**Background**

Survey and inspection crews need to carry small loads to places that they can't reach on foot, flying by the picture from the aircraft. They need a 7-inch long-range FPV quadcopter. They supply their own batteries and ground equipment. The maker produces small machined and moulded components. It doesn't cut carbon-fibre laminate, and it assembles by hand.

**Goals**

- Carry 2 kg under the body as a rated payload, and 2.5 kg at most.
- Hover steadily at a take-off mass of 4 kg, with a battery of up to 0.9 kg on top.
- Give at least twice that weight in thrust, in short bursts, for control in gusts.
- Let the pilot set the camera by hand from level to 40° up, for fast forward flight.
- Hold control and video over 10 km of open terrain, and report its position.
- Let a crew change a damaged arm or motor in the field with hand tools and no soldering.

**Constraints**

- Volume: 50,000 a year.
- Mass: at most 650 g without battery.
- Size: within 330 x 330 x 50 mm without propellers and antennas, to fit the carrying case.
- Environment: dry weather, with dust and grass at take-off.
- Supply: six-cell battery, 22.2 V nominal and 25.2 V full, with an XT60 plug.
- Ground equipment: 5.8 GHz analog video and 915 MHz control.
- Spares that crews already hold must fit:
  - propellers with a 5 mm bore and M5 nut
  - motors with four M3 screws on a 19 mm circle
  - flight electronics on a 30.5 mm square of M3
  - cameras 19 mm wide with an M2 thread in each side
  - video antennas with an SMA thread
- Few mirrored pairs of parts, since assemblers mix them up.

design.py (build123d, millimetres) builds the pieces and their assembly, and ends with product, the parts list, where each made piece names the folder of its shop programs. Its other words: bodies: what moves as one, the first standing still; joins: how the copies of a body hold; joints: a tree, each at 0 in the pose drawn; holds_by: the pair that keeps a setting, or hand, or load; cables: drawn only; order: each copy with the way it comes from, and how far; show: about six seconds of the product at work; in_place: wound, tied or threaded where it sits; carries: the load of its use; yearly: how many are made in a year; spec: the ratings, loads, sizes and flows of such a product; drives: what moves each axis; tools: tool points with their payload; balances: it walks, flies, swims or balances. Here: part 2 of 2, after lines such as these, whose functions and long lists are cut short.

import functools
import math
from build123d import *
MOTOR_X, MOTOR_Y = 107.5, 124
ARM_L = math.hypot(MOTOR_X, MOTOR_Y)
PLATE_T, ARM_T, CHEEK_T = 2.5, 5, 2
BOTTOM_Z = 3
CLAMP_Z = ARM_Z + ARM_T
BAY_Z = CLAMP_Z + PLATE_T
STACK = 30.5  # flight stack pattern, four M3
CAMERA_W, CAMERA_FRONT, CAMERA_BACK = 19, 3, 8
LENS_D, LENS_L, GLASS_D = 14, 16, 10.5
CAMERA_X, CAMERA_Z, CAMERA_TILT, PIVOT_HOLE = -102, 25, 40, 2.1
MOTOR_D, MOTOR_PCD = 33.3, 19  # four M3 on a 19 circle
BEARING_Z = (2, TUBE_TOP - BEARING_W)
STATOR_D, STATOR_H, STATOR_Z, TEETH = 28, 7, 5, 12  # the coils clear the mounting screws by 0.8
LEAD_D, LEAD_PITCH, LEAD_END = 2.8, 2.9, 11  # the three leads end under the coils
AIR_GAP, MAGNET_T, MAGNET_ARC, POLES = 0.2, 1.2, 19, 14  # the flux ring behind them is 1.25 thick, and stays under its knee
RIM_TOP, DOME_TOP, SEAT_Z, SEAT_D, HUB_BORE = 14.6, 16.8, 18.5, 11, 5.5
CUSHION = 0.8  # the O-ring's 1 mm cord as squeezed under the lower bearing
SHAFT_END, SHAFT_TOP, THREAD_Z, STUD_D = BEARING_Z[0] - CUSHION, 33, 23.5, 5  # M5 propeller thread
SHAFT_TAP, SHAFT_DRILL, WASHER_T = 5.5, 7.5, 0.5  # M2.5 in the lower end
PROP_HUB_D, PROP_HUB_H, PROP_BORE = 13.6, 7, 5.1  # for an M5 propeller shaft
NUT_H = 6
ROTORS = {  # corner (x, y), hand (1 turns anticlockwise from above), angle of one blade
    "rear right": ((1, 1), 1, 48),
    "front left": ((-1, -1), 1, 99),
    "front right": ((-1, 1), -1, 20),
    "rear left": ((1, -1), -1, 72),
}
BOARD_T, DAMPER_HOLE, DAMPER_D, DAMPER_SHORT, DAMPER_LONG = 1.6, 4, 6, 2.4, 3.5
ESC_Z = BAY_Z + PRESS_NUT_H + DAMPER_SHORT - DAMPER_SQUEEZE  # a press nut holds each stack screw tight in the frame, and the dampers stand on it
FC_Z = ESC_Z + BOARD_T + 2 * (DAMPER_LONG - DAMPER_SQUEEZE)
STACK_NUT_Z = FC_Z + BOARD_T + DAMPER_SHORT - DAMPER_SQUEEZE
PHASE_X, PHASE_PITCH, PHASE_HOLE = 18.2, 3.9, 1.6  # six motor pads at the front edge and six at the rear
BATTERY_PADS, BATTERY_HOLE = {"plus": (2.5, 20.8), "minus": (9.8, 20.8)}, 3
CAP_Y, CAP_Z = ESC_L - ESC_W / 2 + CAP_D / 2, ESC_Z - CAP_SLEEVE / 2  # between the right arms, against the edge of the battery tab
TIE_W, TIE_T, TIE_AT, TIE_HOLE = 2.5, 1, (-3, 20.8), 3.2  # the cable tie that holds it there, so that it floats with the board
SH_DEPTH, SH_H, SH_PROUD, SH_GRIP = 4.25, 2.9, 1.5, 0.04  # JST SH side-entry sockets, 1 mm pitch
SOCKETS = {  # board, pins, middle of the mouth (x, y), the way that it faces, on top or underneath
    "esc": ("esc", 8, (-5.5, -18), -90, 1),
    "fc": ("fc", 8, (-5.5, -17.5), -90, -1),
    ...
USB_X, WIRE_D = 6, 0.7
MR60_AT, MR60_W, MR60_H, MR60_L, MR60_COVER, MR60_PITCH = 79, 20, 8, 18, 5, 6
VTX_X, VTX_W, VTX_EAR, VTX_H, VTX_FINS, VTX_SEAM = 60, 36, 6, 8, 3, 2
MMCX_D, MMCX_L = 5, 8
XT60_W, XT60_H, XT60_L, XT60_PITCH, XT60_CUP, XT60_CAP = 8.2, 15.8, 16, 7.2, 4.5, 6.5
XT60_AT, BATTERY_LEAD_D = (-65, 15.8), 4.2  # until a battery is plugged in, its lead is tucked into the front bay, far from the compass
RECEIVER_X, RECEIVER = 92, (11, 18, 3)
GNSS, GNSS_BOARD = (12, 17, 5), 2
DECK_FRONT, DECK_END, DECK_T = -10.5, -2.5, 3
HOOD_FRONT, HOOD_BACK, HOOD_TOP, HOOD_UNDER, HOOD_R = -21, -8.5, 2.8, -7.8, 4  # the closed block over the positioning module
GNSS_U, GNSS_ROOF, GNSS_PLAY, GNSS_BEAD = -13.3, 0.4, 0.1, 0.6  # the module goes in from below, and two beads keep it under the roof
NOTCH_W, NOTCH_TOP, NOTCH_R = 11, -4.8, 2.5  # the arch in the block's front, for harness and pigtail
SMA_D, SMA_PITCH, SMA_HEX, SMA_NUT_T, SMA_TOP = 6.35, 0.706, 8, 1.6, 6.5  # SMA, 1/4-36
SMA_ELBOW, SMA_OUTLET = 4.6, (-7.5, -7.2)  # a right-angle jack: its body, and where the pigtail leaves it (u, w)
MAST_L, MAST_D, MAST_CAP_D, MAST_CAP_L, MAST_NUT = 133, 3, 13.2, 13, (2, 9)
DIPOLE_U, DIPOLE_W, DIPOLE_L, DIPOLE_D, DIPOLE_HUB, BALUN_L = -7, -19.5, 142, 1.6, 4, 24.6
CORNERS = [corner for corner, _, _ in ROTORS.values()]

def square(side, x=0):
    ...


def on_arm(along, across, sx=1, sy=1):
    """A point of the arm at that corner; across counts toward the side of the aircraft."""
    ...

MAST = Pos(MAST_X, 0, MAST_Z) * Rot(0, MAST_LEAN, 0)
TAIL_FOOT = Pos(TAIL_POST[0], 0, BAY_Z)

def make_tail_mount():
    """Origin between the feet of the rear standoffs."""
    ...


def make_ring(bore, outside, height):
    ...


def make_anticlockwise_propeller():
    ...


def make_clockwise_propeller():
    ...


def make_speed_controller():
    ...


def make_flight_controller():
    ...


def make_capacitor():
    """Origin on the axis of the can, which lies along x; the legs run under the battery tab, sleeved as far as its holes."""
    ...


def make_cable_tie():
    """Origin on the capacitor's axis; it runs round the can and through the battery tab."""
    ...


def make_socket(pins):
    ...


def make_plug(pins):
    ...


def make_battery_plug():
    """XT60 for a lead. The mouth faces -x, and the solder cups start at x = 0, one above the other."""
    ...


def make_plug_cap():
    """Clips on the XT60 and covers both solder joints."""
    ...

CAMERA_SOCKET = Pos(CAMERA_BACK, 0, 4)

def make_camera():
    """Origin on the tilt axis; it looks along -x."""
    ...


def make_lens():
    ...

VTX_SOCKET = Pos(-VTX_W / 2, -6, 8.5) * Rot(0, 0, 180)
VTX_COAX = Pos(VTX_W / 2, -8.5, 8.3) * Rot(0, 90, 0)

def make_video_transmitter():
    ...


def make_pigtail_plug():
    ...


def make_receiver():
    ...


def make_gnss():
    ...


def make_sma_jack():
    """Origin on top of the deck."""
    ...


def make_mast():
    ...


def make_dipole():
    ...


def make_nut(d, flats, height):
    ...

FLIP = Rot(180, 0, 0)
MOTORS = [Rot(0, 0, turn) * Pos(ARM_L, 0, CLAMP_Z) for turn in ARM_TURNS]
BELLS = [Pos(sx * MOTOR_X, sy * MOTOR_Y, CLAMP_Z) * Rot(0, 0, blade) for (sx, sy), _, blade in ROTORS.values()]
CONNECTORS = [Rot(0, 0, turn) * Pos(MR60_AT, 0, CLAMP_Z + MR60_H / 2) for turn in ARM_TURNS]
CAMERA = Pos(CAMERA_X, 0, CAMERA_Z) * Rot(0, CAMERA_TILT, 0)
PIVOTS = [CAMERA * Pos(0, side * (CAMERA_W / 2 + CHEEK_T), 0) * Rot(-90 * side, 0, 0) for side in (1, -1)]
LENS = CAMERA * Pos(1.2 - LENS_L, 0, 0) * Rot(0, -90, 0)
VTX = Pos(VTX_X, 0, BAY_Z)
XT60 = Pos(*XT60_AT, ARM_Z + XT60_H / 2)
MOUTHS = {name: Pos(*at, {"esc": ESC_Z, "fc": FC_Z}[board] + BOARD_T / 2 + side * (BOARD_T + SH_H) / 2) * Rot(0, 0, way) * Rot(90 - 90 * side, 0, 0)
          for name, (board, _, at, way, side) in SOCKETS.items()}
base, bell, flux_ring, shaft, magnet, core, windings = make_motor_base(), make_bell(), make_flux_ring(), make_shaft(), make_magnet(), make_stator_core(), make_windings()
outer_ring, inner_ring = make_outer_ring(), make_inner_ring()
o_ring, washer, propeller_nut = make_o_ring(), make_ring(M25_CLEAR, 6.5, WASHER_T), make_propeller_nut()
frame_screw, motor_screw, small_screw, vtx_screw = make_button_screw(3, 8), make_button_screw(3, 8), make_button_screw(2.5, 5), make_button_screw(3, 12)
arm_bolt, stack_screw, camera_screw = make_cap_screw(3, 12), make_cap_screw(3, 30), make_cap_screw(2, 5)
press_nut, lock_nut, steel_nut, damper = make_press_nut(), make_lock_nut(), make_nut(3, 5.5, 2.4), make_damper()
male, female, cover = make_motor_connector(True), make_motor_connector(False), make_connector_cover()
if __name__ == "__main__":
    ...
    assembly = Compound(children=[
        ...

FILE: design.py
        *[place * Pos(0, 0, z) * inner_ring for place in MOTORS for z in BEARING_Z],  # Bearing inner ring
        *[place * Rot(0, 0, 45 + 90 * k) * Pos(MOTOR_PCD / 2, 0, -ARM_T) * FLIP * motor_screw for place in MOTORS for k in range(4)],  # Motor screw
        *[place * bell for place in BELLS],  # Bell
        *[place * flux_ring for place in BELLS],  # Flux ring
        *[place * Rot(0, 0, 360 * k / POLES - MAGNET_ARC / 2) * magnet for place in BELLS for k in range(POLES)],  # Magnet
        *[place * shaft for place in BELLS],  # Motor shaft
        *[place * Pos(0, 0, SHAFT_END + CUSHION / 2) * o_ring for place in BELLS],  # O-ring
        *[place * Pos(0, 0, SHAFT_END - WASHER_T) * washer for place in BELLS],  # Shaft washer
        *[place * Pos(0, 0, SHAFT_END - WASHER_T) * FLIP * small_screw for place in BELLS],  # Shaft screw
        *[place * Pos(0, 0, SEAT_Z) * make_anticlockwise_propeller() for place in BELLS[:2]],  # Anticlockwise propeller
        *[place * Pos(0, 0, SEAT_Z) * make_clockwise_propeller() for place in BELLS[2:]],  # Clockwise propeller
        *[place * Pos(0, 0, SEAT_Z + PROP_HUB_H) * propeller_nut for place in BELLS],  # Propeller nut
        *[place * male for place in CONNECTORS],  # Motor plug
        *[place * Rot(0, 0, 180) * female for place in CONNECTORS],  # Motor socket
        *[place * Rot(0, 0, turn) * cover for place in CONNECTORS for turn in (0, 180)],  # Connector cover
        *[Pos(*at, BOTTOM_Z) * FLIP * stack_screw for at in square(STACK)],  # Stack screw
        *[Pos(*at, 0) * level * damper for level in (Pos(0, 0, ESC_Z), Pos(0, 0, FC_Z + BOARD_T) * FLIP) for at in square(STACK)],  # Damper
        *[Pos(*at, STACK_NUT_Z) * lock_nut for at in square(STACK)],  # Stack nut
        Pos(0, 0, ESC_Z) * make_speed_controller(),  # Speed controller-1
        Pos(0, 0, FC_Z) * make_flight_controller(),  # Flight controller-1
        Pos(0, CAP_Y, CAP_Z) * make_capacitor(),  # Capacitor-1
        Pos(TIE_AT[0], CAP_Y, CAP_Z) * make_cable_tie(),  # Cable tie-1
        *[MOUTHS[name] * make_socket(8) for name in ("esc", "fc")],  # Eight-pin socket
        *[MOUTHS[name] * make_plug(8) for name in ("esc", "fc")],  # Eight-pin plug
        MOUTHS["gnss"] * make_socket(6),  # Six-pin socket-1
        MOUTHS["gnss"] * make_plug(6),  # Six-pin plug-1
        *[MOUTHS[name] * make_socket(4) for name in ("receiver", "video")],  # Four-pin socket
        *[place * make_plug(4) for place in (MOUTHS["receiver"], MOUTHS["video"], VTX * VTX_SOCKET)],  # Four-pin plug
        MOUTHS["camera"] * make_socket(3),  # Three-pin socket-1
        *[place * make_plug(3) for place in (MOUTHS["camera"], CAMERA * CAMERA_SOCKET)],  # Three-pin plug
        XT60 * make_battery_plug(),  # Battery plug-1
        XT60 * make_plug_cap(),  # Plug cap-1
        CAMERA * make_camera(),  # Camera-1
        LENS * make_ring(GLASS_D, LENS_D, 1.2),  # Lens bezel-1
        LENS * make_lens(),  # Lens-1
        *[place * camera_screw for place in PIVOTS],  # Camera screw
        VTX * make_video_transmitter(),  # Video transmitter-1
        VTX * VTX_COAX * make_pigtail_plug(),  # Pigtail plug-1
        *[Pos(*at, BAY_Z + VTX_EAR) * vtx_screw for at in square(STACK, VTX_X)],  # Transmitter screw
        *[Pos(*at, CLAMP_Z) * FLIP * steel_nut for at in square(STACK, VTX_X)],  # Transmitter nut
        Pos(RECEIVER_X, 0, BAY_Z) * make_receiver(),  # Receiver-1
        TAIL_FOOT * make_tail_mount(),  # Tail mount-1
        MAST * Pos(GNSS_U, 0, GNSS_ROOF - GNSS[2]) * make_gnss(),  # Positioning module-1
        MAST * make_sma_jack(),  # SMA jack-1
        MAST * make_nut(SMA_D, SMA_HEX, SMA_NUT_T),  # SMA nut-1
        MAST * Pos(0, 0, MAST_NUT[0]) * make_nut(SMA_D, SMA_HEX, MAST_NUT[1] - MAST_NUT[0]),  # Mast coupling-1
        MAST * make_mast(),  # Video mast-1
        MAST * Pos(DIPOLE_U, 0, DIPOLE_W) * make_dipole(),  # Dipole-1
    ])


# ---- Product
def copies(name, count, first=1):
    return [f"{name}-{k}" for k in range(first, first + count)]


def share(name, count, motor):
    """The copies that belong to one of the four motors."""
    return copies(name, count, motor * count + 1)


def put(names, way, travel):
    return {"put": names, "from": list(way), "travel": travel}


def xyz(place, *point):
    return [round(v, 2) for v in (place * Pos(*point)).position]


def heading(place, *way):
    return [round(v, 4) for v in (place * Pos(*way)).position - place.position]


def thread(male, d, pitch, start, end):
    return {"male": male, "d": d, "pitch": pitch, "from": list(start), "to": list(end)}


def made(folder, material, finish, **more):
    return {"folder": folder, "material": material, "finish": finish, **more}


def bought(name, material, finish, grams, **more):
    return {"bought": name, "material": material, "finish": finish, "grams": grams, **more}


def black(name):
    return {"bought": name, "finish": "blackened steel"}


def lead(d, finish, points, start, end, last="frame"):
    """A cable through points, which leaves the first along start and meets the last along end."""
    ways = [Vector(start), *[(Vector(b) - Vector(a)).normalized() + (Vector(c) - Vector(b)).normalized() for a, b, c in zip(points, points[1:], points[2:])], Vector(end)]
    bodies = ["frame"] * (len(points) - 1) + [last]
    return {"d": d, "finish": finish, "through": [[body, [round(v, 2) for v in point], [round(v, 3) for v in way.normalized()]] for body, point, way in zip(bodies, points, ways)]}


def harness(pins, points, start, end):
    """Signal wires that lie side by side at both ends, and in two rows between."""
    cores = []
    for k in range(pins):
        flat, across, up = k - (pins - 1) / 2, (k // 2 - (pins - 2) / 4) * WIRE_D, (k % 2 - 0.5) * WIRE_D
        ways = [(Vector(b) - Vector(a)).normalized() for a, b in zip(points, points[2:])]
        sides = [Vector(ABOVE).cross(way).normalized() for way in ways]
        shifts = [(0, flat, 0), *[side * across + way.cross(side) * up for way, side in zip(ways, sides)], (0, flat, 0)]
        cores.append(lead(WIRE_D, "black rubber", [tuple(Vector(p) + shift) for p, shift in zip(points, shifts)], start, end))
    return cores


def phase_leads(motor):
    """Three leads from the speed controller round the standoff to the connector, and three on to the motor."""
    (sx, sy), cables = CORNERS[motor], []
    lying = CLAMP_Z + MR60_H / 2
    for k in range(3):
        across, y, out = (1 - k) * MR60_PITCH, (2.5 - k) * PHASE_PITCH, 2.6 * k
        along = (*on_arm(1, 0, sx, sy), 0)
        points = [(sx * PHASE_X, sy * y, ESC_Z + BOARD_T + 1.2), (sx * 26, sy * (y - 0.4), 18.8), (sx * (32 + out), sy * (15 - 0.3 * out), 17),
                  (sx * (28 + out), sy * (28.5 - 0.3 * out), 17), (*on_arm(50, 0.8 * across, sx, sy), 16.2), (*on_arm(MR60_AT - MR60_L / 2 - MR60_COVER - 2, across, sx, sy), lying),
                  (*on_arm(MR60_AT - MR60_L / 2, across, sx, sy), lying)]
        cables.append(lead(2.3, "black rubber", points, (sx, 0, 0), along))
        points = [(*on_arm(MR60_AT + MR60_L / 2, across, sx, sy), lying), (*on_arm(MR60_AT + 20, across, sx, sy), lying),
                  (*on_arm(ARM_L - 40, 1.1 * (1 - k) * LEAD_PITCH, sx, sy), CLAMP_Z + LEAD_D / 2 + 0.3),
                  *[(*on_arm(ARM_L - short, (1 - k) * LEAD_PITCH, sx, sy), CLAMP_Z + LEAD_D / 2) for short in (24, LEAD_END)]]
        cables.append(lead(LEAD_D, "black rubber", points, along, along))
    return cables


def battery_lead(pole, finish, side, start, points):
    """From its pad forward along the right of the stack, over the motor leads, and straight into the upper (1) or lower (-1) cup of the XT60."""
    pad = (*BATTERY_PADS[pole], ESC_Z + BOARD_T + BATTERY_LEAD_D / 2)
    return lead(BATTERY_LEAD_D, finish, [pad, *points, xyz(XT60, XT60_CUP, 0, side * XT60_PITCH / 2)], start, FORWARD)


def from_plug(name, across=0):
    return xyz(MOUTHS[name], SH_PROUD, across, 0)


ABOVE, BELOW = (0, 0, 1), (0, 0, -1)
AFT, FORWARD = (1, 0, 0), (-1, 0, 0)
UP_MAST, DOWN_MAST = heading(MAST, 0, 0, 1), heading(MAST, 0, 0, -1)
LAMINATE, CARBON = "phenolic laminate", "#38383a plastic"
STATOR = "wound stator 2807, 12 slots, for 1350 KV, 25.2 V 42 A"
BEARING = "ball bearing 604-2Z, 4 x 12 x 4"
MR60 = "MR60 connector pair, 3 poles, 30 A steady and 60 A in bursts"
XT60_PLUG = "XT60 plug with clip-on cap, 60 A"
FPV_CAMERA = "analog FPV camera 19 x 19, 1500 TVL, 2.1 mm lens, 5 V 0.6 W, with M2 brass inserts"
PIGTAIL = "right-angle SMA bulkhead jack with nut, on an RG178 pigtail"
ANTENNA = "5.8 GHz circularly polarised antenna with SMA plug"
PINS = {"Eight": 8, "Six": 6, "Four": 4, "Three": 3}
PROPELLERS = copies("Anticlockwise propeller", 2) + copies("Clockwise propeller", 2)
BOARD_PLUGS = ["Eight-pin plug-1", "Eight-pin plug-2", "Three-pin plug-1", "Six-pin plug-1", "Four-pin plug-1", "Four-pin plug-2"]
STANDOFFS = copies("Long standoff", 2) + copies("Short standoff", 6)
LOCKED = [*zip(copies("Lower screw", 8), STANDOFFS), *zip(copies("Top screw", 8), STANDOFFS), *zip(copies("Arm bolt", 8) + copies("Stack screw", 4), copies("Press nut", 12)),
          *zip(copies("Transmitter screw", 4), copies("Transmitter nut", 4)), *zip(copies("Shaft screw", 4), copies("Motor shaft", 4)),
          *[(screw, f"Motor base-{m + 1}") for m in range(4) for screw in share("Motor screw", 4, m)]]

# Supply: six cells, 22.2 V (25.2 V full), 41 A hovering at 4 kg and 168 A in bursts, from the XT60 by two 12 AWG leads to the speed controller.
#   There a 26 V suppressor and the capacitor take the surges of braking, under the 40 V of the transistors. The leads stay 115 from the compass, and add 0.5 uT there in hover.
# Motors: each on its own bridge of the speed controller, 20 A steady and 42 A peak, by three 18 AWG leads, an MR60 pair and three 16 AWG leads.
#   Hovering at 4 kg a motor takes 18 A, which is 15 A rms in an MR60 pin; the board then loses 7 W and runs 40 K warm. At full throttle it loses 35 W.
#   The flight controller reads the shunt, and after 3 s above the XT60's 60 A holds the supply to that. So long a burst warms the XT60 by 45 K, an MR60 by less than 15 K and the board by 10 K.
#   At 220 A, which only a blocked propeller or a short draws, the drivers' trip input turns the bridges off.
#   The motors have no brakes or encoders: the bridges brake them, and commutate by the zero crossings of their back EMF.
# Flight controller: battery voltage, 0.7 A (0.9 A from an empty pack) on a pin of 1 A, four throttle signals, current and telemetry, by the eight-pin harness.
# 5 V 3 A rail of the flight controller: camera (three pins). It and USB feed a 4.5 V rail through a diode each, 0.3 A: receiver (four pins), positioning module (six pins) and the 3.3 V of its own chips.
# Its 9 V 2 A rail is spare, on a pad. Battery voltage, 0.55 A: video transmitter (four pins), which feeds the mast by the pigtail. The dipole has its own coaxial lead.
# Stop: the radio's arming switch or a lost link stops all four bridges, and pulling the XT60 isolates the aircraft.
cables = [
    *[cable for motor in range(4) for cable in phase_leads(motor)],
    battery_lead("plus", "#401512 rubber", -1, (-1, 0, 0.3), [(-7.7, 21.1, 23.1), (-32.5, 22, 22), (-44.5, 19, 15.4)]),
    battery_lead("minus", "black rubber", 1, (-1, 0, 1), [(-4, 21.3, 27.1), (-30.4, 21.8, 27.3), (-45.8, 18.1, 20.3)]),
    *[lead(WIRE_D, "black rubber", [from_plug("esc", k - 3.5), (SOCKETS["esc"][2][0] + k - 3.5, -23, 21), from_plug("fc", 3.5 - k)], (0, -1, -0.3), (0, 1, -0.3)) for k in range(8)],
    *[lead(1.2, finish, [from_plug("camera", k), (-38, -7.5 - k, 22.5 - 0.6 * k), (-60, -8 - k, 17 - 0.6 * k), (-73, 7 - k, 7.5 - 0.6 * k), xyz(CAMERA * CAMERA_SOCKET, SH_PROUD, -k, 0)], FORWARD, heading(CAMERA, -1, 0, 0), "camera")
      for k, finish in ((-1, "#b23a1c rubber"), (0, "#d8862b rubber"), (1, "#e6d9a0 rubber"))],  # the bight behind the camera is slack for its whole tilt
    *harness(4, [from_plug("video"), xyz(VTX * VTX_SOCKET, SH_PROUD, 0, 0)], AFT, AFT),
    *harness(4, [from_plug("receiver"), (40, 4, 29.8), (62, 9, 30.2), (77, 8.5, 27.5), (82, 8, 19), (RECEIVER_X - RECEIVER[0] / 2, 6.5, BAY_Z + 1.5)], AFT, AFT),
    *harness(6, [from_plug("gnss"), (45, -8, 28), (74, -10, 28), (89, -11, 28.5), (95.5, -10.2, 30.3), (98.9, -5, 32), (104.5, -1.9, 33.3), (111.5, -2.4, 34.3),
                 xyz(MAST, HOOD_FRONT + 1, -2.8, NOTCH_TOP - 1.3), xyz(MAST, GNSS_U, -3.4, GNSS_ROOF - GNSS[2] - WIRE_D / 2)], AFT, heading(MAST, 1, 0, 0.3)),
    lead(1.8, "#b9a98f plastic", [xyz(VTX * VTX_COAX, 0, 0, MMCX_L), (93, -6.8, 22.8), (100, -1.5, 27.3), (108, 1, 31.6), xyz(MAST, HOOD_FRONT, 0.8, SMA_OUTLET[1] - 0.3), xyz(MAST, SMA_OUTLET[0], 0, SMA_OUTLET[1])], AFT, heading(MAST, 1, 0, 0)),
    lead(1.2, "black rubber", [(RECEIVER_X + RECEIVER[0] / 2, 1.5, BAY_Z + 1.5), (108, 1.5, 15), xyz(MAST, DIPOLE_U - DIPOLE_HUB / 2 - 0.8, 1.5, DIPOLE_W)], AFT, heading(MAST, 1, 0, 0)),
]


def motor_steps(m):
    n = m + 1
    rings = [[f"Bearing outer ring-{2 * m + k}", f"Bearing inner ring-{2 * m + k}"] for k in (1, 2)]
    return [
        # The finished rotor is spun, and balanced to 3 mg with a dab of epoxy putty under the bell's rim; the putty isn't drawn
        {"group": f"rotor {n}", "steps": [{"put": [f"Bell-{n}"]}, put([f"Motor shaft-{n}"], BELOW, 25), put([f"Flux ring-{n}"], BELOW, 14), put(share("Magnet", POLES, m), BELOW, 14)]},
        {"group": f"motor {n}", "steps": [{"put": [f"Motor base-{n}"]}, put(rings[0], BELOW, 10), put(rings[1], ABOVE, 10), put([f"Stator core-{n}", f"Stator windings-{n}"], ABOVE, 15),
                                          put([f"@rotor {n}"], ABOVE, 20), put([f"O-ring-{n}"], BELOW, 6), put([f"Shaft washer-{n}"], BELOW, 6), put([f"Shaft screw-{n}"], BELOW, 10)]},
        put([f"@motor {n}"], ABOVE, 10),
        put(share("Motor screw", 4, m), BELOW, 12),
        put([f"Motor plug-{n}", f"Motor socket-{n}", *share("Connector cover", 2, m)], ABOVE, 10),
    ]


def plug_in(copy, place):
    return put([copy], heading(place, 1, 0, 0), 4)


product = {
    "name": "7-inch FPV quadcopter",
    "yearly": 50000,
    "pieces": {
        "Bottom plate": made("bottom_plate", LAMINATE, CARBON),
        "Clamp plate": made("clamp_plate", LAMINATE, CARBON),
        "Top plate": made("top_plate", LAMINATE, CARBON),
        "Arm": made("arm", "aluminium 7075-T6", "black anodised"),
        "Camera cheek": made("camera_cheek", LAMINATE, CARBON),
        "Long standoff": made("long_standoff", "aluminium 6061-T6", "black anodised"),
        "Short standoff": made("short_standoff", "aluminium 6061-T6", "black anodised"),
        "Tail mount": made("tail_mount", "TPU", "#353535 plastic"),
        "Motor base": made("motor_base", "aluminium 7075-T6", "black anodised"),
        "Bell": made("bell", "aluminium 7075-T6", "black anodised"),
        "Flux ring": made("flux_ring", "free-cutting steel 11SMnPb30", "blackened steel"),
        "Motor shaft": made("motor_shaft", "stainless steel 420", "stainless steel",
                            threads=[thread(True, STUD_D, 0.8, (0, 0, THREAD_Z), (0, 0, SHAFT_TOP)), thread(False, 2.5, 0.45, (0, 0, SHAFT_END), (0, 0, SHAFT_END + SHAFT_TAP))]),
        "Anticlockwise propeller": made("anticlockwise_propeller", "PA6-GF30", "#3e3e3e plastic"),
        "Clockwise propeller": made("clockwise_propeller", "PA6-GF30", "#3e3e3e plastic"),
        "Speed controller": made("speed_controller", "FR4", "black plastic"),
        "Flight controller": made("flight_controller", "FR4", "black plastic"),
        "Stator core": bought(STATOR, "silicon steel", "dark grey paint", 13),
        "Stator windings": bought(STATOR, "copper", "#54331f paint", 10),
        "Magnet": bought("neodymium arc magnet N52H, 7 x 5.1 x 1.2", "neodymium", "nickel", 0.31),
        "Bearing outer ring": bought(BEARING, "bearing steel", "steel", 1.6),
        "Bearing inner ring": bought(BEARING, "bearing steel", "steel", 0.6),
        "O-ring": {"bought": "ORING 4x1"},
        "Shaft washer": bought("brass washer 2.7 x 6.5 x 0.5", "brass", "brass", 0.1),
        "Shaft screw": black("ISO7380 M2.5x5"),
        "Propeller nut": bought("low flanged nylon-insert lock nut M5, 8 across flats, 6 high", "steel", "blackened steel", 2.2, threads=[thread(False, STUD_D, 0.8, (0, 0, 0), (0, 0, NUT_H))]),
        "Lower screw": black("ISO7380 M3x8"),
        "Top screw": black("ISO7380 M3x8"),
        "Motor screw": black("ISO7380 M3x8"),
        "Arm bolt": black("ISO4762 M3x12"),
        "Press nut": black("CLINCH M3"),
        "Stack screw": bought("socket cap screw M3 x 30, threaded to the head", "steel", "blackened steel", 1.7, threads=[thread(True, 3, 0.5, (0, 0, -1), (0, 0, -30))]),
        "Stack nut": black("ISO10511 M3"),
        "Damper": bought("silicone stack grommet M3 x 7.5", "silicone", "black rubber", 0.15),
        "Capacitor": bought("electrolytic capacitor 1000 uF 35 V, low ESR, legs formed and sleeved", "aluminium", "black plastic", 4),
        "Cable tie": bought("black nylon strap tie, 2.5 wide, 80 N, closed round can and board", "PA6", "black plastic", 0.3),
        "Battery plug": bought(XT60_PLUG, "PA6", "black plastic", 3.6),
        "Plug cap": bought(XT60_PLUG, "PA6", "#666666 plastic", 0.5),
        "Motor plug": bought(MR60, "PA6", "#dcc06a plastic", 4.5),
        "Motor socket": bought(MR60, "PA6", "#dcc06a plastic", 4.5),
        "Connector cover": bought(MR60, "PA6", "#666666 plastic", 0.5),
        **{f"{word}-pin {part}": bought(f"JST SH connector, {pins} pins, 1 A a pin", "PA6", "#e8e4d8 plastic", 0.02 * pins) for word, pins in PINS.items() for part in ("socket", "plug")},
        "Camera": bought(FPV_CAMERA, "ABS", "black plastic", 4.2, threads=[thread(False, 2, 0.4, (0, side * CAMERA_W / 2, 0), (0, side * (CAMERA_W / 2 - 4), 0)) for side in (1, -1)]),
        "Lens bezel": bought(FPV_CAMERA, "aluminium", "aluminium", 0.3),
        "Lens": bought(FPV_CAMERA, "glass", "#e2c4dc plastic", 0.5),
        "Camera screw": black("ISO4762 M2x5"),
        "Video transmitter": bought("5.8 GHz analog video transmitter, 3 W output, 7 to 36 V 12 W, in a finned case", "aluminium", "#3a3634 paint", 20),
        "Pigtail plug": bought("MMCX plug in a sleeve, on the RG178 pigtail", "brass", "#e8961e plastic", 0.8),
        "Transmitter screw": black("ISO7380 M3x12"),
        "Transmitter nut": black("ISO4032 M3"),
        "Receiver": bought("915 MHz radio receiver module, 5 V 0.5 W", "FR4", "black plastic", 1.5),
        "Dipole": bought("915 MHz T dipole antenna with coaxial lead", "PVC", "black plastic", 3.5),
        "Positioning module": bought("GNSS module 12 x 17 with compass and patch antenna, 5 V 0.2 W", "ceramic", "#4a4846 plastic", 3),
        "SMA jack": bought(PIGTAIL, "brass", "brass", 3, threads=[thread(True, SMA_D, SMA_PITCH, (0, 0, -DECK_T), (0, 0, SMA_TOP))]),
        "SMA nut": bought(PIGTAIL, "brass", "brass", 0.4, threads=[thread(False, SMA_D, SMA_PITCH, (0, 0, 0), (0, 0, SMA_NUT_T))]),
        "Mast coupling": bought(ANTENNA, "brass", "brass", 1.5, threads=[thread(False, SMA_D, SMA_PITCH, (0, 0, 0), (0, 0, SMA_TOP - MAST_NUT[0]))]),
        "Video mast": bought(ANTENNA, "PVC", "black plastic", 8),
    },
    "bodies": {
        "frame": ["Bottom plate-1"],
        **{f"{name} rotor": [*[f"{piece}-{m + 1}" for piece in ("Bell", "Flux ring", "Motor shaft", "O-ring", "Shaft washer", "Shaft screw", "Propeller nut")],
                             PROPELLERS[m], *share("Magnet", POLES, m), *share("Bearing inner ring", 2, m)] for m, name in enumerate(ROTORS)},
        "camera": ["Camera-1", "Lens bezel-1", "Lens-1", "Three-pin plug-2", *copies("Camera screw", 2)],
    },
    "joins": [
        *[[nut, "Clamp plate-1", "press"] for nut in copies("Press nut", 12)],
        *[join for m in range(4) for join in (
            [f"Stator core-{m + 1}", f"Motor base-{m + 1}", "glue"],
            [f"Motor shaft-{m + 1}", f"Bell-{m + 1}", "press"],
            [f"Bell-{m + 1}", f"Flux ring-{m + 1}", "press"],
            [f"Bell-{m + 1}", f"Flux ring-{m + 1}", "glue"],  # retaining compound
            *[[ring, f"Motor base-{m + 1}", "press"] for ring in share("Bearing outer ring", 2, m)],
            [f"Motor socket-{m + 1}", f"Arm-{m + 1}", "glue"],  # double-sided tape
            *[[magnet, f"Flux ring-{m + 1}", "glue"] for magnet in share("Magnet", POLES, m)])],
        *[[screw, thread_of, "glue"] for screw, thread_of in LOCKED],  # medium thread locker, which a key undoes
        *[[screw, "Camera-1", "glue"] for screw in copies("Camera screw", 2)],  # a nylon patch on the thread locks them, and they turn with the camera
        ["Capacitor-1", "Speed controller-1", "solder"],
        *[["Cable tie-1", copy, "tie"] for copy in ("Capacitor-1", "Speed controller-1")],
        ["Battery plug-1", "Bottom plate-1", "rests"],  # at the end of its leads; in flight it sits in the plug of the battery
        ["Eight-pin socket-1", "Speed controller-1", "solder"],
        *[[socket, "Flight controller-1", "solder"] for socket in ("Eight-pin socket-2", "Six-pin socket-1", *copies("Four-pin socket", 2), "Three-pin socket-1")],
        *[[plug, plug.replace("plug", "socket"), "press"] for plug in BOARD_PLUGS],  # all SH plugs hold by friction ribs and pull out by hand
        ["Four-pin plug-3", "Video transmitter-1", "press"],
        ["Three-pin plug-2", "Camera-1", "press"],
        ["Pigtail plug-1", "Video transmitter-1", "press"],  # an MMCX plug clicks in by a spring ring
        *[[part, "Camera-1", "glue"] for part in ("Lens bezel-1", "Lens-1")],  # the bezel is screwed on and traps the lens
        ["Receiver-1", "Clamp plate-1", "glue"],  # double-sided tape
        ["Positioning module-1", "Tail mount-1", "snap"],
        ["Dipole-1", "Tail mount-1", "snap"],
        *[["Tail mount-1", post, "press"] for post in STANDOFFS[-2:]],  # the sleeves stretch, and push on by hand
    ],
    "joints": [
        *[{"name": name, "type": "hinge", "on": "frame", "moves": f"{name} rotor", "at": [sx * MOTOR_X, sy * MOTOR_Y, CLAMP_Z + STATOR_Z], "axis": [0, 0, hand]} for name, ((sx, sy), hand, _) in ROTORS.items()],
        {"name": "camera tilt", "type": "hinge", "on": "frame", "moves": "camera", "at": [CAMERA_X, 0, CAMERA_Z], "axis": [0, 1, 0], "range": [-48, 63], "holds_by": ["Camera screw-1", "Camera cheek-1"]},  # the top plate ends the range; flown between level and 40 degrees up
    ],
    # 7.1 mN m/A at 20 A and 42 A, up to 21,500 rpm. The blades hover 4 kg on 0.13 N m at 14,500 rpm, and give 22 N each at full speed on 0.28 N m.
    "drives": [{"joint": name, "by": [f"Stator core-{m + 1}", f"Flux ring-{m + 1}"], "rated": 0.14, "peak": 0.3, "speed": 129000, "brake": False} for m, name in enumerate(ROTORS)],
    "tools": [{"on": "Bottom plate-1", "at": [0, 0, BOTTOM_Z], "payload_kg": 2}],
    "carries": [{"on": ["Top plate-1"], "newtons": 9}, {"on": ["Bottom plate-1"], "newtons": 25}],  # the pilot's battery, and the greatest payload
    "balances": True,
    "cables": cables,
    "order": [
        {"put": ["Clamp plate-1"]},
        put(copies("Press nut", 12), ABOVE, 6),
        put(copies("Short standoff", 6), ABOVE, 6),
        put(copies("Lower screw", 6, 3), BELOW, 12),
        *[put([copy], BELOW, 10) for copy in copies("Arm", 4)],
        put(["Bottom plate-1"], BELOW, 10),
        put(copies("Arm bolt", 8), BELOW, 16),
        put(copies("Stack screw", 4), BELOW, 34),
        put(copies("Long standoff", 2), ABOVE, 6),
        put(copies("Lower screw", 2), BELOW, 12),
        *[step for m in range(4) for step in motor_steps(m)],
        {"group": "speed controller", "steps": [{"put": ["Speed controller-1"]}, put(["Eight-pin socket-1"], ABOVE, 6),
                                                put(["Capacitor-1"], BELOW, 10), {"put": ["Cable tie-1"], "in_place": "tied"}, put(copies("Damper", 4), BELOW, 10)]},
        put(["@speed controller"], ABOVE, 30),
        put(["Battery plug-1", "Plug cap-1"], ABOVE, 20),
        {"group": "flight controller", "steps": [{"put": ["Flight controller-1"]}, put(["Six-pin socket-1", "Four-pin socket-1", "Three-pin socket-1"], ABOVE, 6),
                                                 put(["Eight-pin socket-2", "Four-pin socket-2"], BELOW, 6), put(copies("Damper", 4, 5), ABOVE, 10)]},
        put(["@flight controller"], ABOVE, 20),
        put(copies("Stack nut", 4), ABOVE, 8),
        put(["Video transmitter-1"], ABOVE, 25),
        put(["Pigtail plug-1"], AFT, 4),
        put(copies("Transmitter screw", 4), ABOVE, 16),
        put(copies("Transmitter nut", 4), BELOW, 8),
        put(["Receiver-1"], ABOVE, 25),
        *[plug_in(copy, MOUTHS[name]) for name, copy in zip(SOCKETS, BOARD_PLUGS)],
        plug_in("Four-pin plug-3", VTX * VTX_SOCKET),
        {"group": "tail", "steps": [{"put": ["Tail mount-1"]}, put(["Positioning module-1"], BELOW, 35), put(["SMA jack-1"], DOWN_MAST, 35), put(["SMA nut-1"], UP_MAST, 10), put(["Dipole-1"], DOWN_MAST, 12)]},
        put(["@tail"], ABOVE, 30),
        {"group": "nose", "steps": [{"put": ["Camera-1", "Lens bezel-1", "Lens-1"]}, plug_in("Three-pin plug-2", CAMERA),
                                    *[put([f"Camera {piece}-{k}"], (0, side, 0), 8) for k, side in ((1, 1), (2, -1)) for piece in ("cheek", "screw")]]},
        put(["@nose"], ABOVE, 40),
        put(["Top plate-1"], ABOVE, 25),
        put(copies("Top screw", 8), ABOVE, 12),
        put(["Video mast-1", "Mast coupling-1"], UP_MAST, 10),
        put(PROPELLERS, ABOVE, 18),
        put(copies("Propeller nut", 4), ABOVE, 10),
    ],
    "show": [
        {"move": {"camera tilt": -CAMERA_TILT}, "seconds": 0.8},
        {"move": {"camera tilt": -10}, "seconds": 0.6},
        {"move": {name: 360 for name in ROTORS}, "seconds": 1.2},
        {"move": {name: 3600 for name in ROTORS}, "seconds": 3.4, "steady": True},
    ],
    "spec": {
        "grams": 585,
        "volts": 22.2,
        "mates": [["Clamp plate-1", "holes 30.5"], ["Motor base-1", "PCD 19"], ["Motor shaft-1", "M5"]],
        "loads": [{"on": f"Motor base-{m + 1}", "newtons": 25, "way": [0, 0, 1]} for m in range(2)],
    },
}
